Subject: Starter for our truck and bus diesel

We build a 24 V diesel engine for trucks and buses and need an electric starter motor for it, 50,000 a year. We are aiming at 95 euros delivered.

A cold engine takes 340 N m at the crankshaft to turn at 90 rpm. Drivers may crank for 25 s at a stretch. Battery and cables together have 20 milliohm. Now and then an engine is locked, and a turn of the key must not wreck the starter. Nor may it suffer if the key is held after the engine fires and idles at 600 rpm. If the teeth meet head-on, it must still engage.

The flywheel's ring gear has 130 teeth, module 3, 20 degrees, 396 mm over the tips. Its teeth begin 43 mm inside the mounting face and are 15 mm wide. The starter's axis is 212 mm from the crankshaft's, beside it and nearly level. The flywheel housing has an 89 mm bore and three M10 threads on a 127 mm circle: one directly away from the crankshaft, the others at right angles to it.

There is room for 105 mm inside the mounting face and 290 mm behind it. Behind the face you may go 125 mm from the axis on the upper side, but only 85 mm on the others. Please stay below 12 kg.

The battery cables end in M10 lugs, 5 mm thick together, and the key wire in an M5 ring. The engine is the earth. Our key relay stands 50 A for a second, but only 10 A for as long as the engine is cranked.

The starter sits in road splash and oil mist, from -40 to 120 °C.

---

**What the engine asks of the pinion**

With 10 pinion teeth on 130, 340 N m at 90 rpm becomes 26 N m at 1,170 rpm, or 3.2 kW. I aim at a peak of 4 kW at 30 N m. With 20 milliohm of battery and cable I estimate 80 N m at the pinion when the engine is locked. That is the worst steady load for everything between motor and flywheel; the shock of stopping a running armature comes on top.

An engine idling at 600 rpm drives the pinion at 7,800 rpm, so something must let it run free.

**Getting the torque into 12 kg**

| Question | Option | Verdict |
| --- | --- | --- |
| Reduction | None | Torque goes with rotor diameter² × length. 4.4 times that of a 62 x 56 mm rotor needs about 85 x 131 mm: 5.8 kg of steel instead of 1.3. Too heavy |
| | One offset gear pair, 15:66, module 1.25 | Centres 51 mm apart put a 102 mm motor's far side 102 mm from the axis, over the 85 allowed; above, it takes the solenoid's room. One mesh carries what three can share |
| | **Planetary, 4.4:1** | In line, three meshes |
| Solenoid | Behind the motor | Its 70 mm case on a 260 mm body exceeds 290 |
| | **Above the motor, with a lever** | 112.5 mm from the axis |
| Pinion support | Overhung from the mounting face | Twice the bending moment; an 18 mm shaft leaves 2.75 mm under the teeth |
| | **Bearing beyond the pinion** | 14 mm shaft, 4.75 mm under the teeth |
| Armature sheets | 112 of 0.5 mm electrical steel | Twice the press strokes |
| | **56 of 1 mm mild steel** | Cheaper; loses an estimated 3 to 4% at peak output |

The price decides the last row.

The sun has 15 teeth, the planets 18 and the ring 51, so the ratio is 1 + 51/15 = 4.4. Since (15 + 51)/3 is whole, three planets fit evenly. The ring takes 80 × 51/66 = 62 N m when stalled. Six rubber cushions between its lugs and the gear support soften that: 3.9 MPa on 405 mm².

The motor is series wound, so its flux rises with the current when the engine resists. Four poles stand 0.6 mm off the armature.

**Teeth that must find each other**

The ring gear's tips pass 14 mm from my axis. Ten teeth with a profile shift of 0.5 have a root radius of 12.75 mm and no undercut, which needs a shift of 0.41. Eight teeth would leave only 1.75 mm over the bore.

The pinion rests at 39.5 mm, 3.5 mm short of the ring gear. The plunger's stroke is 15 mm, of which 2 mm is play at the link. The lever's arms of 32.5 and 50 mm turn the other 13 into 20 mm, and 1.4 mm of play at the collar leaves 18.6. The pinion reaches 58.1 mm, past the full tooth width, and the helical spline draws it the last 0.4 mm to its stop.

If teeth butt, the collar slides along the driver against the meshing spring, which holds 46 N when fitted and 88 N at 18.6 mm. The collar has 19 mm to go, so the contacts close wherever the pinion is blocked. The motor then turns it, and the spring pushes it in. Chamfers beside the trailing flanks ease entry.

**Switching without burning the relay or the contacts**

The pull-in winding has 290 turns of 0.9 mm wire: 33.5 m, or 0.9 ohm. The hold winding has 290 turns of 0.5 mm: 3.7 ohm. Together they draw 33 A at 20 °C and about 43 A at -40. The closed contacts short the pull-in winding, which leaves 6.5 A, or 8.5 A at -40.

The turns are equal so that the windings cancel when the key is released, and the return spring, then at 82 N, wins. The contacts part after 1.5 mm of plunger travel, while the lever moves only after 2 mm. So the current is off before the pinion is pulled.

**Letting the engine run away**

Five 8 x 16 mm rollers wedge between driver and pinion at 6 degrees and hold from a friction of tan 3° = 0.052. At 80 N m each is pressed with 1,000 N / tan 3° = 19 kN, so race and pockets are case hardened. Folded strip springs as wide as the rollers keep them in the wedge.

**The shaft under the pinion**

The tooth force at a stall is 80 N m / 15 mm / cos 20° = 5.7 kN. It acts 29 mm from the nose bush and 120 mm from the support bush, so the moment is 5.7 × 29 × 120/149 = 133 N m. On 14 mm that is 490 MPa, and 185 MPa at 30 N m. The first occurs at standstill, so yield counts, at about 600 MPa in the core. Shock and the snap ring's groove must still be worked out; if they take it past yield, the shaft needs a stronger steel. The nose is ductile iron: it carries 4.6 kN far beyond the flange and is open on one side, and aluminium would bend about 2.4 times as far.

**Making 50,000 a year**

| Pieces | Material | Process, and what it asks |
| --- | --- | --- |
| Drive housing | Ductile iron | Sand cast round one core, milled; draft, stock on fits |
| Rear cover, gear support | Aluminium A380 | Die cast; fits turned in one chucking |
| Yoke | Steel S235 | Tube, turned; a step at each end |
| Pole shoes, solenoid core | Sintered steel, soft | Pressed; few levels |
| Planets, ring gear | Sintered steel, hardened | Pressed with their teeth, which saves cutting them |
| Armature shaft, output shaft, driver, pinion | 16MnCr5 | Cold formed, turned, toothed or splined, case hardened |
| Laminations, brush plate, retainers, cover plate | Steel DC01 | Stamped; pegs lock the laminations into a stack |
| Clutch cover, dust cap | Steel DC01 | Drawn; rounded corners |
| Commutator | Copper bars, phenolic, steel liner | Moulded round dovetailed bars, track turned |
| Solenoid case, plunger | Steel C10C | Cold formed, turned |
| Stop collar; shift collar | 23MnB4; 11SMnPb30 | Cold formed; turned from tube |
| Studs; switch rod | Copper; brass | Headed |
| Bridge; tags; guide sleeve | Copper; brass; brass | Blanked; blanked; cut from tube |
| Lever, bobbin | PA6-GF30 | Moulded |
| Brush holders, bridge bush | PPS-GF40 | Moulded; they sit near hot copper |
| Solenoid cap | Phenolic | Pressed |
| Cushions, grommet, slot seal, drain nipple | NBR | Moulded |
| Springs | Spring steel | Coiled; roller springs folded from strip |

Bushes, needle bearings, rollers, planet pins, brushes, clips and screws are bought in standard sizes. Winding wire is bought and wound in house.

**Putting it together from the rear**

1. Build the armature, the field in the yoke, the brush gear, the clutch drive and the solenoid as units.
2. Fit output shaft, cushions, ring gear and planets into the gear support; screw the drive onto the spline; add stop collar, lever and plunger.
3. Push this group into the housing. Its keys let it in one way only. Fit pivot pin, slot seal and solenoid.
4. Add cover plate, armature, yoke, grommet, lead, brush gear and rear cover.
5. Tighten two M6 through bolts; fit shim, circlip and dust cap.

**Check against the brief**

| Target | Verdict |
| --- | --- |
| 340 N m at 90 rpm | To be tested; 4 kW estimated against 3.2 needed |
| 25 s of cranking | To be tested. The commutator is the limit: an estimated 230 to 250 °C after 30 s. Whether the phenolic still grips the bars must be worked out; if not, they need more copper |
| Locked engine | To be tested; shaft at 490 MPa before shock. Nothing cuts the current: the windings' heat must be worked out, and a thermal switch added if it is too much |
| Key held after firing | To be tested; the roller clutch frees the pinion. The series motor then races, and its top speed must be set against what winding and commutator stand |
| Teeth head-on | The contacts close, with 19 mm of collar travel for 18.6; engagement to be tested |
| Ring gear | Met: 3.5 mm clear at rest, full width engaged |
| Bore and threads | Met: 88.95 mm spigot, 10.5 mm holes |
| 105 and 290 mm | Met: 92 and 260 |
| 125 and 85 mm | Met: 112.5 and 74 |
| 12 kg | Estimated at 10 to 11; to be weighed |
| Relay, 50 and 10 A | Met by calculation: 43 and 8.5 A at -40 °C, or 46 and 9 A at a full battery's 25.5 V |
| Cable ends | Met: M10 with 6 mm for lugs, and M5 |
| Splash, oil, -40 to 120 °C | To be tested. The drain nipple is NBR, like the grommet, because oil swells EPDM, though NBR stands ozone less well. Common NBR suits only about -30 to 100 °C, so a wider grade or HNBR must be chosen |
| 95 euros | Not costed. Served by the pressed gears, 1 mm laminations and moulded parts |

Weak spots:

- The 14 mm shaft suits 20 milliohm. At 11 milliohm a stall would reach about 125 N m, and the shaft about 770 MPa, past yield. Open until the buyer says whether the resistance can fall below 20; if it can, the shaft needs a stronger steel.
- The clamped faces hold the gear support to about 115 N m; beyond that its cast keys take over.
- No brake stops the armature after a failed start, apart from the brushes' friction. A second try too soon can mill the teeth: the run-down is still to be timed, and the buyer must still be asked for a delay in the key relay.

design.py (build123d, millimetres) builds the pieces and their assembly, and ends with product, the parts list, where each made piece names the folder of its shop programs. Part 1 of 3:

FILE: design.py
"""Pre-engaged starter motor, 24 V 4 kW, with planetary reduction, roller clutch and solenoid.

Pieces are built along z, which points to the nose. Names that end in _Z are stations from the mounting face.
The solenoid lies toward +y, and angles count from +x.
"""
import math

from build123d import *


LEAN = 30
PRESS, PIN_PRESS = 0.04, 0.03  # interference of press fits, and of the hardened planet pins, on the diameter
CENTRE_R, CENTRE_L = 1.7, 3  # centre holes of the shafts

# Drive housing
SPIGOT_D, SPIGOT_L = 88.95, 10  # SAE 1 starter flange, for a bore of 89
FLANGE_R, FLANGE_T, FLANGE_EAR_R = 57, 12, 10.5
FLANGE_PCD, FLANGE_HOLE = 127, 10.5  # SAE 1 starter flange
WINDOW_ANGLE, WINDOW_Z, WINDOW_OFF = 225, 34, 9.5
FLANGE_ANGLES = [WINDOW_ANGLE + turn for turn in (-90, 90, -180)]
NOSE_R, CONE_Z, CONE_END_Z, TIP_Z = 43.5, 42, 85, 91
BOSS_R, BOSS_Z, BOSS_FLAT, PLUG_Z = 17.5, 68, 12, 89.3
HOUSING_Z, BAND_Z, WAIST_Z, WAIST_R = -64.5, -56.5, -48, 42.5
ROOM_R, MOUTH_R, REGISTER_L, NOSE_BORE = 37, 44, 4.5, 18
BOLT_R, BOLT_ANGLES, BOLT_L, BOLT_THREAD = 55.5, (155, 335), 200, 23
LUG_R, LUG_Z = 7.5, -47
SOLENOID_Y, SEAT_Z, SEAT_L = 82.5, -75, 10
HOOD_R, HOOD_Z, SNOUT_R, SNOUT_Z = 23.5, -34.5, 16.5, -14.5
WEB_W, SLOT_W, SAND_DRAFT = 24, 14.4, 1.1
SCREW_R, SCREW_ANGLES, SCREW_BOSS_R, SCREW_SEAT_Z = 22, (90, 210, 330), 7, -40.5
PIVOT_Y, PIVOT_Z, PIVOT_D, PIVOT_L = 50, -36.5, 8, 30
PIVOT_GRIP = 25.2  # from the web's near face to the spot-faced pad under the pin's head
KEY_ANGLES, KEY_R, KEY_W, KEY_DEEP = (160, 330), 44, 10, 12.5  # keyways in the bolt lugs hold the gear support against the ring gear's torque, and take it one way only

# Yoke and field
YOKE_R, YOKE_BORE_R, YOKE_Z, YOKE_END_Z = 51, 45, -66.5, -194
FRONT_STEP_R, REAR_STEP_R = 46, 48
YOKE_KEY_ANGLE, YOKE_KEY_D, YOKE_KEY_DEEP = 90, 5, 14.5  # a half-round key of the gear support sets the angle of the poles
MARK_Z, MARK_ANGLE, MARK_L, MARK_W, MARK_DEEP = -81, 260, 6, 2, 0.8
POLE_Z, POLE_ANGLES = -149, (66, 156, 246, 336)
POLE_HEAD_D, POLE_HEAD_R, POLE_SCREW_L = 18, 50.2, 16
POLE_W, POLE_L, HORN_W, HORN_R, HORN_TIP, AIR_GAP = 22, 46, 34, 34.6, 30, 0.6
COIL_W, COIL_L = 42, 70

# Rear cover
COVER_Z, COVER_R, COVER_BAND_Z, COVER_BAND_R = -254, 48.8, -205.5, 50.5
COVER_ROOM_R, COVER_FLOOR, COVER_SPIGOT_L = 44.7, 3.5, 3
EAR_R, EAR_Z, EAR_L, EAR_FOOT = 5.7, -251.5, 18, 27
REAR_BOSS_Z = -245
POST_R, POST_ANGLES = 27, (111, 291)  # their tops are turned and left bare, and earth the brush plate
GROMMET_ANGLE, GROMMET_Z, NOTCH_W = 120, -203, 18
GROMMET_TOP, BOOT_D, BOOT_L, BOOT_LEAN, BOOT_BORE = 54, 16, 11, 15, 7.2
DRAIN_ANGLE, DRAIN_Z, DRAIN_D, DRAIN_R = 270, -217, 8, 49.5
DUST_D, DUST_CROWN_D, DUST_H, DUST_T = 66, 40, 6, 1

# Armature and brush gear
ARMATURE_R, STACK_L, SHEET, SLOTS = 31, 56, 1, 21
SLOT_R, SLOT_DEEP, SLOT_WIDE, SLOT_MOUTH = 20.5, 9, 3.2, 1.4
LOCKS, LOCK_R, LOCK_D, LOCK_H = 3, 15, 2, 0.6  # half-sheared pegs lock each lamination into the next, so that the stack leaves the die as one
STACK_BORE, HUB_BORE, JOURNAL_D, PILOT_D = 18, 16, 12, 10
STACK_Z, STACK_END_Z = POLE_Z - STACK_L / 2, POLE_Z + STACK_L / 2
COMMUTATOR_R, COMMUTATOR_Z, COMMUTATOR_L, BAR_GAP = 17, -238, 34, 1.3
TRACK_L, RISER_R, UNDERCUT, LINER_D = 27, 17.5, 0.6, 18  # the brush track is turned down from the risers
END_FLOAT = 0.2  # set by the choice of shims
BRUSH_PLATE_Z, BRUSH_PLATE_T, BRUSH_PLATE_D, BRUSH_PLATE_BORE, PLATE_COLLAR = -241, 3, 86, 37, 2
BRUSH_T, BRUSH_W, BRUSH_END_R = 9, 18, 31.5
HOLDER_R, HOLDER_END_R, HOLDER_WALL = 19, 43, 2
RIVET_R, RIVET_PITCH = 30, 20

# Planetary stage
MODULE, SUN, PLANET, RING, BACKLASH = 1.25, 15, 18, 51, 0.08
RATIO, ORBIT, PLANET_ANGLES = 1 + RING / SUN, MODULE * (SUN + PLANET) / 2, (0, 120, 240)
GEAR_Z, GEAR_W, SUN_END_Z = -99, 13, -87
RING_R, RING_LUGS, RING_LUG_R, RING_LUG_W, RIB_W, RIB_L = 37, 6, 42, 8, 5, 12
CARRIER_R, CARRIER_Z, CARRIER_T, PIN_D, NEEDLE_D = 28, -85.5, 8, 8, 12
NEEDLE_SEAT = NEEDLE_D - 0.015  # the middle of N6, for an HK0810 on an h6 pin
SUPPORT_Z, SUPPORT_ROOM_R, SUPPORT_FLOOR_Z, SUPPORT_HUB_Z = -99.3, 42.6, -74.5, -62.5
SUPPORT_LAND_R, SUPPORT_LAND_L = FRONT_STEP_R - 0.03, 7.5
KEY_OUT_R, KEY_T, KEY_ROOT_W, KEY_LEAD, KEY_END_GAP = 45, 5, KEY_W + 0.5, 0.8, 0.5  # with their draft the keys have 0.3 of play in the housing
COVER_PLATE_Z, COVER_PLATE_T, COVER_PLATE_D, COVER_PLATE_BORE = -101, 1.5, 91.6, 23

# Output shaft and drive
SHAFT_D, PINION_Z, STOP_Z, STOP_D, STOP_L = 14, 39.5, 58.5, 25, 7
PINION_MODULE, PINION_TEETH, PINION_SHIFT, PINION_BACKLASH, PINION_W = 3, 10, 0.5, 0.3, 19
PINION_R, PINION_ROOT_R = (PINION_MODULE * (PINION_TEETH / 2 + PINION_SHIFT + high) for high in (0.8, -1.25))  # stub teeth, with a broad tip
ENTRY, ENTRY_LINE = 2.5, ((15, 3.4), (22, 0.9))  # depth and keel of the 45 degree entry chamfer, beside each trailing flank
THROW = STOP_Z - PINION_Z
MAIN_D, DRIVE_Z, SNAP_Z = 20, -57, 63.5
STARTS, LEAD, GROOVE_W = 8, 92, 6  # helical spline: for want of spline rolls and a helical broach it is shaped on the lathe, with straight flanks
SPLINE_D, SPLINE_ROOT_D, SPLINE_PLAY, SPLINE_Z, SPLINE_L, NUT_L = 19.6, 16.4, 0.3, -48, 34, 24
SLEEVE_D, CLUTCH_D, CLUTCH_Z, POCKET_Z, CLUTCH_END_Z = 28, 58, -10, -5, 11.5
RACE_D, NECK_D, ROLLERS, ROLLER_D, ROLLER_L, WEDGE = 32, 24.6, 5, 8, 16, 6
ROLLER_R, POCKET_BACK, POCKET_FRONT, LIP_ANGLE = (RACE_D + ROLLER_D) / 2, 10, 7, 60
ACCORDION_T, ACCORDION_W, ACCORDION_TIP, FOLDS, FOLD_OPEN = 0.1, 6, 1.2, 6, 10  # roller springs; when free, each fold opens by FOLD_OPEN degrees
FOLD_PITCH = (POCKET_BACK - ROLLER_D / 2 - ACCORDION_T) / FOLDS
FOLD_X = (ACCORDION_W - FOLD_PITCH - ACCORDION_T) / 2
RETAINER_T, RETAINER_D, SHELL_T, SHELL_HOLE = 2, 54.8, 1, 40  # the cover's corner centres the retainers as it is rolled down
COLLAR_Z, COLLAR_LIP, COLLAR_D, COLLAR_ROOT_D, COLLAR_TRAVEL = -53.2, 2, 44, 32, THROW  # the plunger seats even with the pinion blocked at rest

# Lever
FORK_ARM, LINK_ARM, FORK_PAD, LINK_PAD = PIVOT_Y, SOLENOID_Y - PIVOT_Y, 8, 10
FORK_PLAY, LINK_PLAY = 1.4, 2  # lost motion at collar and plunger
COLLAR_L = FORK_PAD + FORK_PLAY + 2 * COLLAR_LIP
FORK_R, FORK_W, RAIL_IN, RAIL_OUT, LEVER_HUB = 24.5, 5.5, 3.2, 6.4, 17
LEVER_REST = math.degrees(math.asin((PIVOT_Z - COLLAR_Z - COLLAR_LIP - FORK_PAD / 2) / FORK_ARM))
LINK_Z = PIVOT_Z + LINK_ARM * math.sin(math.radians(LEVER_REST))

# Solenoid
CASE_R, CASE_END_Z = 30, -145
CAP_R, CAP_END_Z, SHROUD_Z, PARTITION_Z = 25.5, -157, -182.5, -191
PARTITION_Y, PARTITION_T = -2.5, 3.4
FORK_X, WING_L = 4.5, 17  # the partition forks round the control terminal
MOTOR, PAD_Z, MOTOR_STUD_Z = (0, -15), -161, -190
BATTERY, BATTERY_PAD_Z, BATTERY_STUD_Z, BATTERY_HEAD = (0, 14.5), -159, -183, (20, 13, 5)  # the stud has 6 mm to spare for lugs
STROKE, OVERTRAVEL = 15, 1.5  # the stroke outruns the throw, so the contacts can open with the pinion still in mesh
CASE_SPIGOT_D, CASE_SPIGOT_L, CASE_FLOOR_Z, CASE_BORE_R, RIM_R = 34, 4, -83, 26, 28
GUIDE_D, GUIDE_WALL, PLUNGER_D, PLUNGER_Z, SPRING_SEAT_Z = 27, 0.5, 25.7, -56, -63
CORE_Z, CORE_T, CORE_FACE_Z, CORE_CONE = -130, 6, -113, 5.5
WIRE_R, WIRE_ANGLES, TUBE_R, TUBE_BORE_R, TUBE_L = 21, (14, 215), 2.5, 1.4, CORE_T + 1
ROD_D, ROD_END_D, ROD_HEAD_D, ROD_HEAD, ROD_STEP_Z = 7.8, 5, 11.4, 2, -117
CONTACT_Z, STUD_HEAD, STUD_FLATS, CAP_FLOOR_Z, CAP_FLANGE_Z = -149, 4, 13, -150.5, -142.5
BRIDGE_D, BRIDGE_T, BRIDGE_BORE, BRIDGE_Z = 33, 3, 8, CONTACT_Z + STROKE - OVERTRAVEL
WASHER_D, WASHER_T = 12, 1.5  # insulates the bridge from the rod's clip
CONTROL, CONTROL_HEAD, CONTROL_Z = (17.5, PARTITION_Y), 3.5, -155.5
BOBBIN_R, BOBBIN_CORE_R, BOBBIN_WALL, PULL_R, HOLD_R, WAVE_H = 25.5, 15, 1.5, 21.8, 24.3, 2.4
BOBBIN_L = CASE_FLOOR_Z - CORE_Z - CORE_T - WAVE_H
LUG_ANGLE, TAG_ANGLE, TAG_L, TAG_T, LEAD_D = 190, 200, 15, 1, 14

# Coil springs: wire, outside diameter, active coils, free length, fitted length
BRUSH_SPRING = (0.9, 8.6, 7, 22, HOLDER_END_R - HOLDER_WALL - BRUSH_END_R)
MESHING_SPRING = (2.2, 37, 2.5, 50, CLUTCH_Z - COLLAR_Z - COLLAR_L)
RETURN_SPRING = (1.4, 11.2, 13, 53, SPRING_SEAT_Z - ROD_HEAD - CORE_FACE_Z - CORE_CONE)
CONTACT_SPRING = (1.1, 7.6, 6, 17.5, ROD_STEP_Z - BRIDGE_Z - BRIDGE_T - 1.5)

UP = (Align.CENTER, Align.CENTER, Align.MIN)
DOWN = (Align.CENTER, Align.CENTER, Align.MAX)


def polar(r, angle):
    return r * math.cos(math.radians(angle)), r * math.sin(math.radians(angle))


def outline(points, plane=Plane.XY):
    """A face from corners (u, v), or (u, v, radius) where a corner is rounded."""
    with BuildSketch(plane) as face:
        Polygon(*[p[:2] for p in points], align=None)
        for u, v, radius in (p for p in points if len(p) == 3):
            fillet(face.vertices().sort_by_distance((u, v, 0))[0], radius)
    return face.sketch


def disk(r):
    with BuildSketch() as plan:
        Circle(r)
    return plan.sketch


def meridian(*points):
    """Half of a round piece, from corners (r, z), to be revolved about z."""
    return outline(points, Plane.XZ)


def radial(angle, z, r=0):
    """A place whose z points away from the axis, and whose x points to the rear."""
    return Rot(0, 0, angle) * Pos(r, 0, z) * Rot(0, 90, 0)


def teeth(module, count, root, tip, shift=0, backlash=BACKLASH):
    """Involute spur teeth of 20 degrees between two radii, the first on +x."""
    pitch, slope = module * count / 2, math.radians(20)
    base, foot = pitch * math.cos(slope), root + 0.3 * module

    def half(r):
        roll = math.acos(min(base / r, 1))
        thick = module * (math.pi / 2 + 2 * shift * math.tan(slope)) - backlash
        return math.degrees(thick / (2 * pitch) + math.tan(slope) - slope - math.tan(roll) + roll)

    start = max(base, foot) + 0.1 * module
    flank = [(r, half(r)) for r in (start + (tip - start) * k / 4 for k in range(5))]
    toe = min(half(foot) + math.degrees(0.3 * module / root), 170 / count)
    with BuildLine() as tooth:
        for side in (-1, 1):
            points = [polar(r, side * a) for r, a in flank]
            curve = ThreePointArc(points[:3])
            ThreePointArc(points[2:])
            if base > foot:
                curve = Line(polar(foot, side * half(foot)), points[0])
            TangentArc(curve @ 0, polar(root, side * toe), tangent=-(curve % 0))
        RadiusArc(polar(tip, -half(tip)), polar(tip, half(tip)), -tip)
        RadiusArc(polar(root, toe), polar(root, 360 / count - toe), -root)
    wheel = Face(Wire([edge.rotate(Axis.Z, 360 * k / count) for k in range(count) for edge in tooth.edges()]))
    return wheel if wheel.normal_at().Z > 0 else -wheel


def helical_ribs(root_d, tip_d, width, z, length):
    """A core with the spline's right-handed ribs, each `width` wide along the axis."""
    half = 180 * width / LEAD
    with BuildSketch(Plane.XY.offset(z)) as star:
        with BuildLine():
            for middle in (360 * (k / STARTS + z / LEAD) for k in range(STARTS)):
                RadiusArc(polar(tip_d / 2, middle - half), polar(tip_d / 2, middle + half), -tip_d / 2)
                RadiusArc(polar(root_d / 2, middle + half), polar(root_d / 2, middle + 360 / STARTS - half), -root_d / 2)
                for edge in (middle - half, middle + half):
                    Line(polar(root_d / 2, edge), polar(tip_d / 2, edge))
        make_face()
    return Solid.extrude_linear_with_rotation(star.sketch.face(), (0, 0, z), (0, 0, length), 360 * length / LEAD)


def eared(r, ear_r, ear_at, angles):
    """A circle with round ears, each between two tangents."""
    spread, angles = math.degrees(math.acos((r - ear_r) / ear_at)), sorted(angle % 360 for angle in angles)
    with BuildSketch() as plan:
        with BuildLine():
            for angle, following in zip(angles, angles[1:] + [angles[0] + 360]):
                tip = [Vector(*polar(ear_at, angle)) + Vector(*polar(ear_r, angle + turn)) for turn in (-spread, 0, spread)]
                Line(polar(r, angle - spread), tip[0])
                ThreePointArc(tip)
                Line(tip[2], polar(r, angle + spread))
                CenterArc((0, 0), r, angle + spread, following - angle - 2 * spread)
        make_face()
    return plan.sketch


def drafted(plan, start, end, edge=0):
    """A sand-cast block over a plan. Its face at `end` leans away from the parting plane x = 0, and has rounded edges."""
    way = math.copysign(1, end - start)
    with BuildPart() as block:
        for side in (-1, 1):
            with BuildPart() as half:
                extrude(plan.moved(Pos(0, 0, start)), abs(end - start) + 3, dir=(0, 0, way))
                split(bisect_by=Plane((0, 0, end), z_dir=(side * math.tan(math.radians(SAND_DRAFT)), 0, way)), keep=Keep.BOTTOM)
                if edge:
                    fillet(half.faces().sort_by(Axis((0, 0, 0), (0, 0, way)))[-1].edges(), edge)
                split(bisect_by=Plane((0, 0, 0), z_dir=(side, 0, 0)))
    return block.part


# ---------------------------------------------------------------- housings

FLANGE, LUGS = eared(FLANGE_R, FLANGE_EAR_R, FLANGE_PCD / 2, FLANGE_ANGLES), eared(WAIST_R - 1, LUG_R, BOLT_R, BOLT_ANGLES)


def pivot_pad(stock=0.0):
    with BuildPart() as pad:
        with BuildSketch(Plane.YZ.offset(PIVOT_GRIP - WEB_W / 2 + stock)), Locations((PIVOT_Y, PIVOT_Z)):
            Circle(7.5 - stock / 4)
        extrude(amount=-2 - stock, taper=-math.degrees(math.atan(1 / 4)))
    return pad.part


def housing_body():
    """The outside of the drive housing, before its window, room and holes."""
    with BuildSketch() as hood:
        Circle(HOOD_R)
        with PolarLocations(SCREW_R, 3, SCREW_ANGLES[0]):
            Circle(SCREW_BOSS_R)
        fillet(hood.vertices().filter_by(lambda v: abs(math.hypot(v.X, v.Y) - HOOD_R) < 0.01 and abs(v.Y) > 1), 4)
    with BuildPart() as lever_house:
        revolve(meridian((0, SEAT_Z), (CASE_R, SEAT_Z), (CASE_R, SEAT_Z + SEAT_L, 3), (SNOUT_R, SEAT_Z + SEAT_L + 12), (0, SEAT_Z + SEAT_L + 12)), Axis.Z)
        add(drafted(hood.sketch, SEAT_Z + 2, HOOD_Z, 1.5))
        fillet(lever_house.faces().filter_by(GeomType.CONE).edges().filter_by(lambda e: math.hypot(*tuple(e @ 0.5)[:2]) < HOOD_R + 5.2), 3)
        add(drafted(disk(SNOUT_R), HOOD_Z - 2, SNOUT_Z, 3))
    with BuildPart() as body:
        revolve(meridian((0, HOUSING_Z), (YOKE_R, HOUSING_Z), (YOKE_R, BAND_Z, 3), (WAIST_R, WAIST_Z, 4), (WAIST_R, 1 - FLANGE_T, 4),
                         (YOKE_R, 1 - FLANGE_T), (YOKE_R, 0), (SPIGOT_D / 2, 0), (SPIGOT_D / 2, SPIGOT_L), (NOSE_R, SPIGOT_L + 1),
                         (NOSE_R, CONE_Z, 6), (BOSS_R, CONE_END_Z, 4), (BOSS_R, TIP_Z - 3), (0, TIP_Z - 3)), Axis.Z)
        add(drafted(disk(BOSS_R), TIP_Z - 3, TIP_Z, 1.5))
        add(drafted(FLANGE, 0, -FLANGE_T, 1))
        add(drafted(LUGS, HOUSING_Z, LUG_Z, 2))
        add(lever_house.part.moved(Pos(0, SOLENOID_Y)))
        web = [(WEB_W / 2 + 9, ROOM_R - 7), (WEB_W / 2 + 9, ROOM_R - 0.5), (WEB_W / 2, WAIST_R - 1.8, 3), (WEB_W / 2, SOLENOID_Y)]
        add(drafted(outline([*web, *[(-x, *rest) for x, *rest in web[::-1]]]), HOUSING_Z, SNOUT_Z, 2))
        with Locations((0, ROOM_R, SNOUT_Z - 3)):
            Box(WEB_W - 5, FLANGE_R - ROOM_R - 4, FLANGE_T, align=(Align.CENTER, Align.MIN, Align.MIN))  # ties the web to the flange
        add(pivot_pad())
    return body.part


def housing_room():
    """The cored room for drive, lever and plunger."""
    with BuildPart() as room:
        revolve(meridian((0, SEAT_Z), (MOUTH_R, SEAT_Z), (MOUTH_R, BAND_Z - 2, 3), (ROOM_R, WAIST_Z - 3, 4), (ROOM_R, CONE_Z - 3, 6), (BOSS_R + 1, BOSS_Z, 3), (0, BOSS_Z)), Axis.Z)
        plunger = meridian((0, SEAT_Z), (15.5, SEAT_Z), (15.5, HOOD_Z - 9, 2), (11.5, HOOD_Z - 5, 2), (11.5, SNOUT_Z - 4.5, 2), (0, SNOUT_Z - 4.5))
        revolve(plunger.moved(Pos(0, SOLENOID_Y)), Axis((0, SOLENOID_Y, 0), (0, 0, 1)))
        with BuildPart() as slot:
            with Locations((0, 20, SEAT_Z)):
                Box(SLOT_W, SOLENOID_Y - 20, SNOUT_Z - 4.5 - SEAT_Z, align=(Align.CENTER, Align.MIN, Align.MIN))
            fillet(slot.edges().filter_by(Axis.Y).group_by(Axis.Z)[-1], 2)
    return room.part


def housing_window():
    """The opening toward the engine's ring gear; the bearing boss stands in it."""
    with BuildPart() as window:
        side = outline([(WINDOW_OFF, WINDOW_Z, 3), (YOKE_R, WINDOW_Z), (YOKE_R, TIP_Z), (WINDOW_OFF, TIP_Z)], Plane.XZ)
        extrude(side.rotate(Axis.Z, WINDOW_ANGLE), YOKE_R, both=True)
        with Locations((0, 0, BOSS_Z)):
            Cylinder(BOSS_R, TIP_Z - BOSS_Z, align=UP, mode=Mode.SUBTRACT)
    return window.part

def make_drive_housing():
    with BuildPart() as housing:
        add(housing_body())
        add([housing_room(), housing_window()], mode=Mode.SUBTRACT)
        with Locations(radial(WINDOW_ANGLE, (BOSS_Z + TIP_Z) / 2, BOSS_FLAT)):
            Box(TIP_Z - BOSS_Z + 2, 2 * BOSS_R, BOSS_R, align=UP, mode=Mode.SUBTRACT)  # clears the ring gear
        with Locations((0, 0, BOSS_Z)):
            Cylinder(NOSE_BORE / 2, TIP_Z - BOSS_Z, align=UP, mode=Mode.SUBTRACT)
        with Locations((0, 0, HOUSING_Z)):
            Cylinder(FRONT_STEP_R, REGISTER_L, align=UP, mode=Mode.SUBTRACT)
        with Locations((0, SOLENOID_Y, SEAT_Z)):
            Cylinder(CASE_SPIGOT_D / 2, CASE_SPIGOT_L + 1, align=UP, mode=Mode.SUBTRACT)
        with Locations([polar(FLANGE_PCD / 2, angle) for angle in FLANGE_ANGLES]):
            Hole(FLANGE_HOLE / 2, FLANGE_T)
        with Locations([(*polar(BOLT_R, angle), LUG_Z) for angle in BOLT_ANGLES]):
            Cylinder(3, LUG_Z - HOUSING_Z, align=DOWN, mode=Mode.SUBTRACT)  # M6
        with BuildSketch(Plane.XY.offset(HOUSING_Z)), Locations([Rot(0, 0, angle) for angle in KEY_ANGLES]):
            SlotCenterPoint((ROOM_R, 0), (KEY_R, 0), KEY_W)
        extrude(amount=KEY_DEEP, mode=Mode.SUBTRACT)
        with Locations((0, SOLENOID_Y, SCREW_SEAT_Z)), PolarLocations(SCREW_R, 3, SCREW_ANGLES[0]):
            Cylinder(2.75, SCREW_SEAT_Z - SEAT_Z, align=DOWN, mode=Mode.SUBTRACT)
            Cylinder(4.75, HOOD_Z - SCREW_SEAT_Z + 1, align=UP, mode=Mode.SUBTRACT)
        with Locations(Location((0, PIVOT_Y, PIVOT_Z), (0, 90, 0))):
            Cylinder(PIVOT_D / 2 + 0.05, PIVOT_L, mode=Mode.SUBTRACT)
    return housing.part


def make_yoke():
    with BuildPart() as yoke:
        step = YOKE_END_Z + COVER_SPIGOT_L + 0.5
        revolve(meridian((YOKE_R - 0.4, YOKE_END_Z), (YOKE_R, YOKE_END_Z + 0.4), (YOKE_R, YOKE_Z - 0.4), (YOKE_R - 0.4, YOKE_Z),
                        (FRONT_STEP_R + 0.3, YOKE_Z), (FRONT_STEP_R, YOKE_Z - 0.3), (FRONT_STEP_R, COVER_PLATE_Z), (YOKE_BORE_R, COVER_PLATE_Z),
                        (YOKE_BORE_R, step), (REAR_STEP_R, step), (REAR_STEP_R, YOKE_END_Z + 0.3), (REAR_STEP_R + 0.3, YOKE_END_Z)), Axis.Z)
        with Locations([radial(angle, POLE_Z, YOKE_R) for angle in POLE_ANGLES]):
            CounterSinkHole(5.25, POLE_HEAD_D / 2 + YOKE_R - POLE_HEAD_R, 8, 90)
        with Locations((*polar(FRONT_STEP_R, YOKE_KEY_ANGLE), YOKE_Z)):
            Cylinder(YOKE_KEY_D / 2, YOKE_KEY_DEEP, align=DOWN, mode=Mode.SUBTRACT)
        with BuildSketch(Plane(radial(MARK_ANGLE, MARK_Z, YOKE_R))):
            SlotOverall(MARK_L, MARK_W)
        extrude(amount=-MARK_DEEP, mode=Mode.SUBTRACT)
    return yoke.part


def cover_ears():
    """The rear cover's two ears, run on to the yoke."""
    with BuildPart() as ears:
        with BuildSketch(Plane.XY.offset(EAR_Z)):
            with PolarLocations(0, 2, BOLT_ANGLES[0]):
                add(outline([(COVER_ROOM_R + 0.5, -EAR_FOOT / 2), (BOLT_R + EAR_R, -3.5, EAR_R), (BOLT_R + EAR_R, 3.5, EAR_R), (COVER_ROOM_R + 0.5, EAR_FOOT / 2)]))
        extrude(amount=YOKE_END_Z - EAR_Z, taper=-0.8)
    return ears.part


def cover_notch():
    """The notch for the grommet."""
    with BuildPart() as notch:
        with BuildSketch(Plane.XY.offset(GROMMET_Z - NOTCH_W / 2)), PolarLocations(COVER_R, 1, GROMMET_ANGLE):
            Rectangle(12, NOTCH_W)
        extrude(amount=NOTCH_W + COVER_SPIGOT_L + 2, taper=-1.5)
    return notch.part


def cover_blank():
    """The rear cover with its cast holes, before bore and drain."""
    floor, rim, ear_face = COVER_Z + COVER_FLOOR, YOKE_END_Z + COVER_SPIGOT_L, EAR_Z + EAR_L
    with BuildPart() as cover:
        add(cover_ears())
        revolve(meridian((YOKE_R + 1.2, ear_face, 0.8), (70, ear_face), (70, rim), (YOKE_R, rim)), Axis.Z, mode=Mode.SUBTRACT)  # room for the bolts
        revolve(meridian((0, COVER_Z), (COVER_R, COVER_Z, 3), (COVER_R + 0.8, COVER_BAND_Z - 0.9), (COVER_BAND_R, COVER_BAND_Z), (COVER_BAND_R + 0.3, YOKE_END_Z),
                        (REAR_STEP_R - 0.03, YOKE_END_Z), (REAR_STEP_R - 0.03, rim), (0, rim)), Axis.Z)
        with BuildSketch(Plane.XY.offset(COVER_BAND_Z)), PolarLocations(COVER_BAND_R - 1.5, 1, DRAIN_ANGLE + 14):
            Rectangle(4, 14)  # blind pad for a notch on the other side
        extrude(amount=YOKE_END_Z - COVER_BAND_Z, taper=-1.5)
        revolve(meridian((0, REAR_BOSS_Z), (12.8, REAR_BOSS_Z), (13.3, floor, 1.5), (COVER_ROOM_R, floor, 1.5), (COVER_ROOM_R + 1.2, rim), (0, rim)), Axis.Z, mode=Mode.SUBTRACT)
        for angle in POST_ANGLES:
            post = meridian((2.75, COVER_Z), (8, COVER_Z), (8, floor), (6.5, floor, 1), (6, BRUSH_PLATE_Z), (3.35, BRUSH_PLATE_Z))
            spot = Pos(*polar(POST_R, angle))
            with Locations(spot * Pos(0, 0, COVER_Z)):
                Cylinder(4, COVER_FLOOR, align=UP, mode=Mode.SUBTRACT)
            revolve(post.moved(spot), Axis(spot.position, (0, 0, 1)))
        with Locations([(*polar(BOLT_R, angle), EAR_Z) for angle in BOLT_ANGLES]):
            Cone(3.95, 3.25, EAR_L, align=UP, mode=Mode.SUBTRACT)
        add(cover_notch(), mode=Mode.SUBTRACT)
    return cover.part


def make_rear_cover():
    with BuildPart() as cover:
        add(cover_blank())
        Cylinder(9, -COVER_Z, align=DOWN, mode=Mode.SUBTRACT)
        with Locations(radial(DRAIN_ANGLE, DRAIN_Z, COVER_R)):
            Cylinder(DRAIN_D / 2, 12, mode=Mode.SUBTRACT)
    return cover.part


DUST_UNDER = [(0, DUST_H - DUST_T), (DUST_CROWN_D / 2 - DUST_T, DUST_H - DUST_T, 1.9), (DUST_CROWN_D / 2 - DUST_T, 0, 3), (DUST_D / 2, 0)]
DUST_OVER = [(0, DUST_H), (DUST_CROWN_D / 2, DUST_H, 2.9), (DUST_CROWN_D / 2, DUST_T, 2), (DUST_D / 2, DUST_T)]


def make_dust_cap():
    with BuildPart() as cap:
        revolve(meridian(*DUST_UNDER, *DUST_OVER[::-1]), Axis.Z)
        with PolarLocations(POST_R, 2):
            Hole(2.75)
    return cap.part


def make_drain_nipple():
    wall = DRAIN_R - COVER_ROOM_R - 0.4
    with BuildPart() as nipple:
        revolve(meridian((1.6, -wall - 3), (3.4, -wall - 3), (4.7, -wall - 0.6), (4.7, -wall), (DRAIN_D / 2 + 0.1, -wall), (DRAIN_D / 2 + 0.1, 0), (8.5, 0),
                        (8.5, 3, 1), (3.7, 3, 1.5), (3.1, 18, 0.6), (1.6, 18)), Axis.Z)
    return nipple.part


BOOT = Pos(0, 0, GROMMET_TOP) * Rot(0, -BOOT_LEAN, 0)


def make_grommet():
    with BuildPart() as grommet:
        with Locations((1.5, 0, COVER_ROOM_R - 2.5)):
            Box(NOTCH_W + 5, NOTCH_W + 6, 5, align=UP)  # lip behind the wall
        with Locations(Rot(0, 90, 0)):
            Cylinder(COVER_ROOM_R + 0.7, 40, mode=Mode.INTERSECT)
        with Locations((0, 0, COVER_ROOM_R - 2.5)):
            Box(NOTCH_W + 2, NOTCH_W + 3, 10, align=UP)  # squeezed into the notch
        with Locations((-0.25, 0, YOKE_R)):
            Box(NOTCH_W + 4.5, NOTCH_W + 6, 2, align=UP)
        with BuildSketch(Plane.XY.offset(GROMMET_TOP)), Locations((1.5, 0)):
            RectangleRounded(30, 26, 3)
        extrude(amount=-2)
        with Locations(BOOT):
            with Locations((0, 0, -2.5)):
                Cylinder(BOOT_D / 2, BOOT_L + 2.5, align=UP)
            with Locations((0, 0, BOOT_L - 1.3), (0, 0, BOOT_L - 4)):
                Torus(BOOT_D / 2 - 0.2, 1.1)
            Cylinder(BOOT_BORE / 2, 40, mode=Mode.SUBTRACT)
    return grommet.part


def make_slot_seal():
    with BuildPart() as seal:
        with Locations((0, FRONT_STEP_R - 2, SEAT_Z)):
            Box(SLOT_W + 2.4, SOLENOID_Y - FRONT_STEP_R - 13, HOUSING_Z + REGISTER_L - SEAT_Z, align=(Align.CENTER, Align.MIN, Align.MIN))
        Cylinder(FRONT_STEP_R, -SEAT_Z, align=DOWN, mode=Mode.SUBTRACT)
        with Locations((0, 0, SEAT_Z)):
            Cylinder(YOKE_R, HOUSING_Z - SEAT_Z, align=UP, mode=Mode.SUBTRACT)
        with Locations((0, SOLENOID_Y)):
            Cylinder(CASE_SPIGOT_D / 2, -SEAT_Z, align=DOWN, mode=Mode.SUBTRACT)
    return seal.part


# ---------------------------------------------------------------- motor

def between(inner, outer, plan):
    """What lies over a plan between two radii about x."""
    with BuildPart() as shell:
        extrude(plan, outer)
        with Locations(Rot(0, 90, 0)):
            Cylinder(outer, 2 * COIL_L, mode=Mode.INTERSECT)
            Cylinder(inner, 2 * COIL_L, mode=Mode.SUBTRACT)
    return shell.part


def pole_blank():
    with BuildSketch() as horns:
        RectangleRounded(STACK_L, HORN_W, 2)
    with BuildSketch() as neck:
        RectangleRounded(POLE_L, POLE_W, 5)
    with BuildPart() as shoe:
        add(between(ARMATURE_R + AIR_GAP, HORN_R, horns.sketch))
        with BuildSketch(Plane.YZ):  # flat lands at the tips, for the punch
            add(outline([(HORN_W / 2 - 2, HORN_TIP), (HORN_W, HORN_TIP), (HORN_W / 2 - 6, HORN_TIP + 4)]))
            mirror(about=Plane.YZ)
        extrude(amount=STACK_L, both=True, mode=Mode.SUBTRACT)
        add(between(ARMATURE_R + AIR_GAP, YOKE_BORE_R, neck.sketch))
    return shoe.part


def make_pole_shoe():
    with BuildPart() as shoe:
        add(pole_blank())
        Hole(5)  # M10
    return shoe.part


def make_field_coil():  # its turns and tape are drawn as one
    with BuildSketch() as plan:
        RectangleRounded(COIL_L, COIL_W, 14)
        RectangleRounded(POLE_L + 0.4, POLE_W + 0.4, 5.2, mode=Mode.SUBTRACT)
    return between(HORN_R, YOKE_BORE_R, plan.sketch)


SUN_R, SUN_ROOT_R = MODULE * (SUN / 2 + 1), MODULE * (SUN / 2 - 1.25)
THRUST_Z, TAIL_Z, PILOT_Z = REAR_BOSS_Z + 3 + END_FLOAT, COVER_Z - 4, CARRIER_Z + 10.5
TAIL_GROOVE_Z = COVER_Z - 2.1


def armature_tail(stock=0.0):
    """From the rear end to the collar behind which the laminations sit."""
    journal, hub, stack = (JOURNAL_D - 0.04) / 2 + stock, (HUB_BORE + PRESS) / 2, (STACK_BORE + 2 * PRESS) / 2
    return [(journal - 0.5, TAIL_Z), (journal, TAIL_Z + 0.5), (journal, THRUST_Z), (hub - 0.5, THRUST_Z), (hub, THRUST_Z + 1),
            (hub, STACK_Z - 4), (stack, STACK_Z - 1), (stack, STACK_END_Z), (SUN_R, STACK_END_Z)]


def armature_head(stock=0.0):
    """From the front end over the sun's blank to that collar."""
    pilot = (PILOT_D - 0.04) / 2 + stock
    return [(pilot - 0.5, PILOT_Z), (pilot, PILOT_Z - 0.5), (pilot, SUN_END_Z), (SUN_R, SUN_END_Z), (SUN_R, GEAR_Z - 1),
            (SUN_ROOT_R - 0.2, GEAR_Z - 1), (SUN_ROOT_R - 0.2, STACK_END_Z + 8), (SUN_R, STACK_END_Z + 5)]


def make_armature_shaft():
    with BuildPart() as shaft:
        revolve(meridian((0, TAIL_Z + CENTRE_L), (CENTRE_R, TAIL_Z), *armature_tail(), *armature_head()[::-1], (0, PILOT_Z)), Axis.Z)
        with BuildSketch(Plane.XY.offset(GEAR_Z - 1)):
            Circle(SUN_R + 1)
            add(teeth(MODULE, SUN, SUN_ROOT_R, SUN_R), mode=Mode.SUBTRACT)
        extrude(amount=GEAR_W + 1, mode=Mode.SUBTRACT)
        add(make_ring(11.5, 14, 1.1).moved(Pos(0, 0, TAIL_GROOVE_Z)), mode=Mode.SUBTRACT)  # DIN 471 12
    return shaft.part


SLOT_SHAPE = [(SLOT_R, -SLOT_WIDE / 2), (SLOT_R + SLOT_DEEP, -SLOT_WIDE / 2), (SLOT_R + SLOT_DEEP, -SLOT_MOUTH / 2), (ARMATURE_R + 0.3, -SLOT_MOUTH / 2)]
SLOT_SHAPE += [(x, -y) for x, y in SLOT_SHAPE[::-1]]


def make_lamination():
    with BuildPart() as lamination:
        with BuildSketch():
            Circle(ARMATURE_R)
            Circle(STACK_BORE / 2, mode=Mode.SUBTRACT)
            with PolarLocations(0, SLOTS):
                add(outline(SLOT_SHAPE), mode=Mode.SUBTRACT)
        extrude(amount=SHEET)
        with PolarLocations(LOCK_R, LOCKS):
            Cylinder(LOCK_D / 2, LOCK_H, align=UP, mode=Mode.SUBTRACT)
            with Locations((0, 0, SHEET)):
                Cylinder((LOCK_D + PRESS) / 2, LOCK_H, align=UP)
    return lamination.part


def make_armature_winding():  # hairpins, slot liners and band are drawn as one
    inner, outer, riser = SLOT_R - 0.3, SLOT_R + SLOT_DEEP + 0.3, COMMUTATOR_Z + COMMUTATOR_L
    with BuildPart() as winding:
        with BuildSketch(Plane.XY.offset(STACK_Z - 2)), PolarLocations(SLOT_R + SLOT_DEEP / 2, SLOTS):
            RectangleRounded(SLOT_DEEP - 0.04, SLOT_WIDE - 0.04, 0.7)
        extrude(amount=STACK_L + 4)
        revolve(meridian((inner, STACK_END_Z + 2), (outer, STACK_END_Z + 2), (outer, STACK_END_Z + 14, 4), (inner, STACK_END_Z + 14, 4)), Axis.Z)
        revolve(meridian((inner, STACK_Z - 2), (outer, STACK_Z - 2), (outer, STACK_Z - 17, 3), (inner, STACK_Z - 17, 1)), Axis.Z)
        tail = meridian((inner + 1, STACK_Z - 15), (outer - 2, STACK_Z - 15), (RISER_R + 5, riser - 1), (RISER_R + 5, riser - 6), (RISER_R, riser - 6), (RISER_R, riser + 1))
        tail = extrude(tail, 1, both=True, mode=Mode.PRIVATE)
        with PolarLocations(0, SLOTS):
            add(tail)  # one to each bar
    return winding.part


def bar_outline():
    """The drawn section of a commutator bar on +x, with the dovetail that anchors it."""
    side = lambda x: (x, x * math.tan(math.pi / SLOTS) - BAR_GAP / 2)
    upper = [side(RISER_R), side(COMMUTATOR_R - 3), (COMMUTATOR_R - 4, 0.5), (COMMUTATOR_R - 5.8, 1)]
    return [*[(x, -y) for x, y in upper[::-1]], *upper]


def make_commutator_bar():
    with BuildPart() as bar:
        extrude(outline(bar_outline()), COMMUTATOR_L, dir=(0, 0, 1))
        add(make_ring(2 * COMMUTATOR_R, 2 * RISER_R + 2, TRACK_L), mode=Mode.SUBTRACT)
    return bar.part


def make_commutator_hub():
    with BuildPart() as hub:
        Cone(COMMUTATOR_R - UNDERCUT, COMMUTATOR_R - UNDERCUT - 0.35, COMMUTATOR_L, align=UP)
        Hole(LINER_D / 2)
        with PolarLocations(0, SLOTS):
            add(make_commutator_bar(), mode=Mode.SUBTRACT)
    return hub.part


def make_commutator_liner():  # it takes the press fit, and spares the resin
    return make_ring(HUB_BORE, LINER_D, COMMUTATOR_L)


RIVETS = [tuple((Rot(0, 0, angle) * Pos(RIVET_R, y)).position)[:2] for angle in POLE_ANGLES for y in (-RIVET_PITCH / 2, RIVET_PITCH / 2)]


def make_brush_plate():
    with BuildPart() as plate:
        Cylinder(BRUSH_PLATE_D / 2, BRUSH_PLATE_T, align=UP)
        Hole(BRUSH_PLATE_BORE / 2)
        with Locations(RIVETS):
            Hole(1.55)
        with PolarLocations(POST_R, 2, POST_ANGLES[0]):
            Cylinder((5 + BRUSH_PLATE_T) / 2, BRUSH_PLATE_T + PLATE_COLLAR, align=UP)
            Hole(2.5)  # M5
    return plate.part


BRUSH_MIDDLE = HOLDER_WALL + BRUSH_W / 2 + 0.1


def holder_tunnel():
    """The brush's way, with the slit for its pigtail."""
    with BuildPart() as tunnel:
        with BuildSketch(Plane.YZ.offset(HOLDER_END_R - HOLDER_WALL)), Locations((0, BRUSH_MIDDLE)):
            Rectangle(BRUSH_T + 0.1, BRUSH_W + 0.1)
        extrude(amount=-HOLDER_END_R, taper=-0.5)
        with BuildSketch(Plane.YZ.offset(BRUSH_END_R - 1)), Locations((0, 2 * BRUSH_MIDDLE)):
            Rectangle(4.4, 8)
        extrude(amount=-BRUSH_END_R, taper=-1)
    return tunnel.part


def make_brush_holder():
    with BuildPart() as holder:
        with BuildSketch(), Locations(((HOLDER_R + HOLDER_END_R) / 2, 0)):
            RectangleRounded(HOLDER_END_R - HOLDER_R, BRUSH_T + 2 * HOLDER_WALL + 0.6, 1)
        extrude(amount=2 * BRUSH_MIDDLE, taper=0.75)
        with BuildSketch(), Locations((RIVET_R, 0)):
            SlotCenterToCenter(RIVET_PITCH, 9, rotation=90)
        extrude(amount=HOLDER_WALL, taper=1)
        add(holder_tunnel(), mode=Mode.SUBTRACT)
        with Locations((RIVET_R, 0)), GridLocations(0, RIVET_PITCH, 1, 2):
            Hole(1.55)
    return holder.part


def make_brush():
    with BuildPart() as brush:
        with Locations((BRUSH_END_R, 0)):
            Box(BRUSH_END_R - 12, BRUSH_T, BRUSH_W, align=(Align.MAX, Align.CENTER, Align.CENTER))
        Hole(COMMUTATOR_R)
    return brush.part


# ---------------------------------------------------------------- planetary stage

def make_planet():
    with BuildPart() as planet:
        extrude(teeth(MODULE, PLANET, MODULE * (PLANET / 2 - 1.25), MODULE * (PLANET / 2 + 1)), GEAR_W)
        Hole(NEEDLE_SEAT / 2)
    return planet.part


def make_ring_gear():
    with BuildPart() as ring:
        with BuildSketch() as plan:
            Circle(RING_R)
            with PolarLocations(RING_R, RING_LUGS):
                Rectangle(2 * (RING_LUG_R - RING_R), RING_LUG_W)
            fillet(plan.vertices().filter_by(lambda v: abs(v.Y) > 1), 0.8)
            add(teeth(MODULE, RING, MODULE * (RING / 2 - 0.8), MODULE * (RING / 2 + 1.25), backlash=-BACKLASH), rotation=180 / RING, mode=Mode.SUBTRACT)
        extrude(amount=GEAR_W + 0.5)
    return ring.part


RIB_ANGLE, CUSHION_L = 180 / RING_LUGS, CARRIER_Z - COVER_PLATE_Z - COVER_PLATE_T + 0.4


def make_cushion():  # it straddles a rib of the support, and fills the arc from lug to lug
    with BuildPart() as cushion:
        with BuildSketch():
            Circle(RING_LUG_R + 0.3)
            Circle(RING_R, mode=Mode.SUBTRACT)
            add(outline([(0, 0), polar(2 * RING_R, -RIB_ANGLE), polar(2 * RING_R, RIB_ANGLE)]), mode=Mode.INTERSECT)
            with PolarLocations(RING_R, 2, -RIB_ANGLE, 2 * RIB_ANGLE, endpoint=True):
                Rectangle(RING_R, RING_LUG_W - 0.4, mode=Mode.SUBTRACT)
        extrude(amount=CUSHION_L)
        with Locations((RING_R, 0, CUSHION_L)):
            Box(RING_R, RIB_W - 0.6, RIB_L, align=DOWN, mode=Mode.SUBTRACT)
    return cushion.part


def housing_key(root):
    """A rib on the support's wall that runs on into a keyway of the housing, on +x."""
    with BuildPart() as key:
        with BuildSketch(Plane.XY.offset(root)), Locations((KEY_OUT_R - KEY_T / 2, 0)):
            RectangleRounded(KEY_T, KEY_ROOT_W, 1.5)
        extrude(amount=HOUSING_Z + KEY_DEEP - KEY_END_GAP - root, taper=1)
        chamfer(key.edges().group_by(Axis.Z)[-1], KEY_LEAD)
    return key.part


def yoke_key():
    """A half-round rib behind the support's flange."""
    with BuildPart() as key:
        with Locations((*polar(FRONT_STEP_R, YOKE_KEY_ANGLE), YOKE_Z)):
            Cone(YOKE_KEY_D / 2 - 0.25, YOKE_KEY_D / 2, YOKE_KEY_DEEP - KEY_END_GAP, align=DOWN)
        chamfer(key.edges().group_by(Axis.Z)[0], KEY_LEAD)
    return key.part

def support_blank(stock=0.0):
    """The gear support; as cast, it has stock on its flange, spigots and bore."""
    land, nose, ledge, wall = SUPPORT_LAND_R + stock, HOUSING_Z + REGISTER_L - 1, CARRIER_Z, 3.5
    lean = 0.5 * stock
    with BuildPart() as support:
        revolve(meridian((13 - 1.8 * stock, SUPPORT_FLOOR_Z), (CARRIER_R + 1.2, SUPPORT_FLOOR_Z, 1), (CARRIER_R + 1.8, ledge, 1), (SUPPORT_ROOM_R, ledge, 1),
                        (SUPPORT_ROOM_R + 0.6, SUPPORT_Z), (FRONT_STEP_R - 0.7, SUPPORT_Z), (FRONT_STEP_R - 0.2, YOKE_Z - 7), (land, YOKE_Z - 6), (land + lean, YOKE_Z - stock),
                        (YOKE_R + stock, YOKE_Z - stock), (YOKE_R + stock + lean, HOUSING_Z + stock), (land + lean, HOUSING_Z + stock), (land, nose),
                        (SUPPORT_ROOM_R + 0.2, nose), (SUPPORT_ROOM_R - 0.6, ledge + wall, 1.5), (CARRIER_R + 5.3, ledge + wall, 1.5),
                        (CARRIER_R + 4.7, SUPPORT_FLOOR_Z + wall, 3), (17.3, SUPPORT_FLOOR_Z + wall, 1.5), (16.8, SUPPORT_HUB_Z), (13 - 0.6 * stock, SUPPORT_HUB_Z)), Axis.Z)
        with BuildPart():
            with BuildSketch(Plane.XY.offset(ledge)), PolarLocations(RING_R + 3, RING_LUGS, RIB_ANGLE):
                Rectangle(12, RIB_W)  # ribs that hold the cushions and centre the ring gear
            extrude(amount=-RIB_L, taper=1.5)
            revolve(meridian((RING_R + 0.15, ledge), (SUPPORT_ROOM_R + 1.5, ledge), (SUPPORT_ROOM_R + 1.5, SUPPORT_Z), (RING_R + 0.7, SUPPORT_Z)), Axis.Z, mode=Mode.INTERSECT)
        add([yoke_key(), *[housing_key(ledge + wall).rotate(Axis.Z, angle) for angle in KEY_ANGLES]])
    return support.part


def make_gear_support():
    with BuildPart() as support:
        add(support_blank())
        with Locations((0, 0, YOKE_Z - SUPPORT_LAND_L)):
            add(make_ring(2 * SUPPORT_LAND_R, 2 * YOKE_R, SUPPORT_LAND_L), mode=Mode.SUBTRACT)  # the rear spigot is turned through the key's root
    return support.part


def make_cover_plate():
    return make_ring(COVER_PLATE_BORE, COVER_PLATE_D, COVER_PLATE_T)


# ---------------------------------------------------------------- output shaft and drive

SHAFT_END_Z, MAIN_GROOVE_Z, PILOT_BORE_L = TIP_Z - 4, SUPPORT_HUB_Z + 1 + END_FLOAT, 12


def shaft_profile(stock=0.0):
    """From the nose end back to the planet carrier's rim."""
    slide, main = ((d - 0.04) / 2 + stock for d in (SHAFT_D, MAIN_D))
    neck, face = SPLINE_ROOT_D / 2 - 0.1, CARRIER_Z + CARRIER_T
    return [(slide - 0.8, SHAFT_END_Z), (slide, SHAFT_END_Z - 0.8), (slide, SPLINE_Z + SPLINE_L + 3),
            (SPLINE_D / 2, SPLINE_Z + SPLINE_L), (SPLINE_D / 2, SPLINE_Z), (neck, SPLINE_Z - 2), (neck, DRIVE_Z), (main, DRIVE_Z), (main, face), (CARRIER_R, face)]


def make_output_shaft():
    with BuildPart() as shaft:
        revolve(meridian((0, SHAFT_END_Z - CENTRE_L), (CENTRE_R, SHAFT_END_Z), *shaft_profile(), (CARRIER_R, CARRIER_Z), (7, CARRIER_Z), (7, CARRIER_Z + PILOT_BORE_L), (0, CARRIER_Z + PILOT_BORE_L)), Axis.Z)
        with BuildPart(mode=Mode.SUBTRACT):  # grooves of the spline
            with Locations((0, 0, SPLINE_Z - 2)):
                Cylinder(SPLINE_D / 2 + 2, SPLINE_L + 5, align=UP)
            add(helical_ribs(SPLINE_ROOT_D, SPLINE_D + 1, LEAD / STARTS - GROOVE_W, SPLINE_Z - 3, SPLINE_L + 7), mode=Mode.SUBTRACT)
        add(make_ring(19, 22, 1.3).moved(Pos(0, 0, MAIN_GROOVE_Z)), mode=Mode.SUBTRACT)  # DIN 471 20
        with Locations((0, 0, SNAP_Z)):
            Torus(SHAFT_D / 2 + 0.1, 0.6, mode=Mode.SUBTRACT)  # DIN 7993 A14
        with Locations((0, 0, CARRIER_Z)), PolarLocations(ORBIT, 3):
            Cylinder((PIN_D - PIN_PRESS) / 2, CARRIER_T, align=UP, mode=Mode.SUBTRACT)
    return shaft.part


STOP_BORE_R, STOP_SEAT_R, STOP_SEAT = SHAFT_D / 2 + 0.05, SHAFT_D / 2 + 0.6, SNAP_Z - STOP_Z - 0.5


def make_stop_collar():
    staked = [(9.4, STOP_L), (8.8, STOP_L - 0.8), (8.2, STOP_L), (STOP_BORE_R + 0.1, STOP_L), (STOP_BORE_R + 0.1, STOP_SEAT + 1), (STOP_SEAT_R, STOP_SEAT + 1)]  # over the ring
    with BuildPart() as collar:
        revolve(meridian((STOP_BORE_R, 0), (STOP_D / 2, 0), (STOP_D / 2, STOP_L), *staked, (STOP_SEAT_R, STOP_SEAT), (STOP_BORE_R, STOP_SEAT)), Axis.Z)
    return collar.part


def clutch_room():
    """The bore of the clutch ring with its pockets; each ramp is an arc set off the centre, and a lip keeps each spring's foot off the race."""
    off, seat = ROLLER_R * math.tan(math.radians(WEDGE)), ROLLER_R - ACCORDION_W / 2
    with BuildSketch() as pocket:
        with Locations((0, -off)):
            Circle(math.hypot(ROLLER_R, off) + ROLLER_D / 2)
        lip = Vector(seat, -POCKET_BACK) + polar(POCKET_BACK, 180 - LIP_ANGLE)
        add(outline([(seat, -POCKET_BACK, 0.6), (CLUTCH_D / 2, -POCKET_BACK), (CLUTCH_D / 2, POCKET_FRONT), (lip.X, POCKET_FRONT), (lip.X, lip.Y)]), mode=Mode.INTERSECT)
        fillet(pocket.vertices().filter_by(lambda v: v.X > ROLLER_R), 2.1)
    with BuildSketch() as room:
        Circle(RACE_D / 2 + 0.15)
        with PolarLocations(0, ROLLERS):
            add(pocket.sketch)
    return room.sketch


def driver_profile():
    """From the rear end to the rim of the clutch ring."""
    sleeve, stop = SLEEVE_D / 2, COLLAR_Z + COLLAR_L + COLLAR_TRAVEL
    return [(sleeve - 0.4, DRIVE_Z), (sleeve, DRIVE_Z + 0.4), (sleeve, stop), (sleeve + 1.5, stop), (sleeve + 1.5, CLUTCH_Z),
            (CLUTCH_D / 2 - 3, CLUTCH_Z), (CLUTCH_D / 2, CLUTCH_Z + 3), (CLUTCH_D / 2, CLUTCH_END_Z)]


def make_driver():
    with BuildPart() as driver:
        revolve(meridian((0, DRIVE_Z), *driver_profile(), (0, CLUTCH_END_Z)), Axis.Z)
        add(helical_ribs(SPLINE_ROOT_D + SPLINE_PLAY, SPLINE_D + SPLINE_PLAY, GROOVE_W, DRIVE_Z - 1, NUT_L + 2), mode=Mode.SUBTRACT)
        with Locations((0, 0, DRIVE_Z + NUT_L)):
            Cylinder(SPLINE_D / 2 + SPLINE_PLAY, POCKET_Z - DRIVE_Z - NUT_L, align=UP, mode=Mode.SUBTRACT)
        extrude(clutch_room().moved(Pos(0, 0, POCKET_Z)), CLUTCH_END_Z - POCKET_Z, mode=Mode.SUBTRACT)
        add(make_ring(26.6, 30, 1.6).moved(Pos(0, 0, COLLAR_Z - 1.6)), mode=Mode.SUBTRACT)  # DIN 471 28
    return driver.part


RACE_Z, RACE_END_Z = POCKET_Z + 0.05, CLUTCH_END_Z - 0.2


def pinion_profile(stock=0.0):
    """From the front end, whose chamfer leads the teeth in, back over the neck to the race."""
    race = RACE_D / 2 + stock
    return [(PINION_R - 1.5, PINION_Z), (PINION_R, PINION_Z - 1), (PINION_R, PINION_Z - PINION_W), (NECK_D / 2, PINION_Z - PINION_W),
            (NECK_D / 2, RACE_END_Z), (race, RACE_END_Z), (race, RACE_Z + 0.5), (race - 0.5, RACE_Z)]


def make_pinion():
    with BuildPart() as pinion:
        revolve(meridian((8, PINION_Z), *pinion_profile(), (8, RACE_Z)), Axis.Z)
        with BuildSketch(Plane.XY.offset(PINION_Z)):
            Circle(PINION_R + 1)
            add(teeth(PINION_MODULE, PINION_TEETH, PINION_ROOT_R, PINION_R, PINION_SHIFT, PINION_BACKLASH), mode=Mode.SUBTRACT)
        extrude(amount=-PINION_W, mode=Mode.SUBTRACT)
        with BuildSketch(Plane.XY.offset(PINION_Z)), PolarLocations(0, PINION_TEETH):
            SlotCenterPoint((Vector(ENTRY_LINE[0]) + ENTRY_LINE[1]) / 2, ENTRY_LINE[0], 2 * ENTRY)
        extrude(amount=0.2 - ENTRY, taper=45, mode=Mode.SUBTRACT)
    return pinion.part


def make_roller_spring():  # an accordion that fills its pocket's depth, and bears on the whole length of the roller
    with BuildPart() as spring:
        with BuildSketch():
            with BuildLine():
                end = (ACCORDION_TIP, ACCORDION_T / 2)
                for k in range(FOLDS):
                    leg = Line(end, (FOLD_X if k % 2 else -FOLD_X, ACCORDION_T / 2 + k * FOLD_PITCH))
                    end = TangentArc(leg @ 1, leg @ 1 + (0, FOLD_PITCH), tangent=leg % 1) @ 1
                Line(end, (-ACCORDION_TIP, end.Y))
            trace(line_width=ACCORDION_T)
        extrude(amount=ROLLER_L / 2, both=True)
    return spring.part


def make_retainer():
    with BuildPart() as half:
        add(make_ring(NECK_D + 0.6, RETAINER_D, RETAINER_T))
        split(bisect_by=Plane.YZ.offset(0.2))
    return half.part


def make_clutch_cover():  # its rim is rolled over the driver's chamfer
    r, t, top = CLUTCH_D / 2 + 0.03, SHELL_T, CLUTCH_END_Z + RETAINER_T
    with BuildPart() as cover:
        revolve(meridian((SHELL_HOLE / 2, top), (r, top, 2), (r, CLUTCH_Z + 3), (r - 2.5, CLUTCH_Z + 0.5), (r - 2.5 + 0.7 * t, CLUTCH_Z + 0.5 - 0.7 * t),
                        (r + t, CLUTCH_Z + 3 - 0.4 * t), (r + t, top + t, 2 + t), (SHELL_HOLE / 2, top + t)), Axis.Z)
    return cover.part


def make_shift_collar():  # the fork runs between its flange and the return washer
    with BuildPart() as collar:
        bore, root, flange = SLEEVE_D / 2 + 0.1, COLLAR_ROOT_D / 2, COLLAR_L - COLLAR_LIP
        revolve(meridian((bore, COLLAR_LIP), (root, COLLAR_LIP), (root, flange), (COLLAR_D / 2, flange), (COLLAR_D / 2, COLLAR_L), (bore, COLLAR_L)), Axis.Z)
    return collar.part
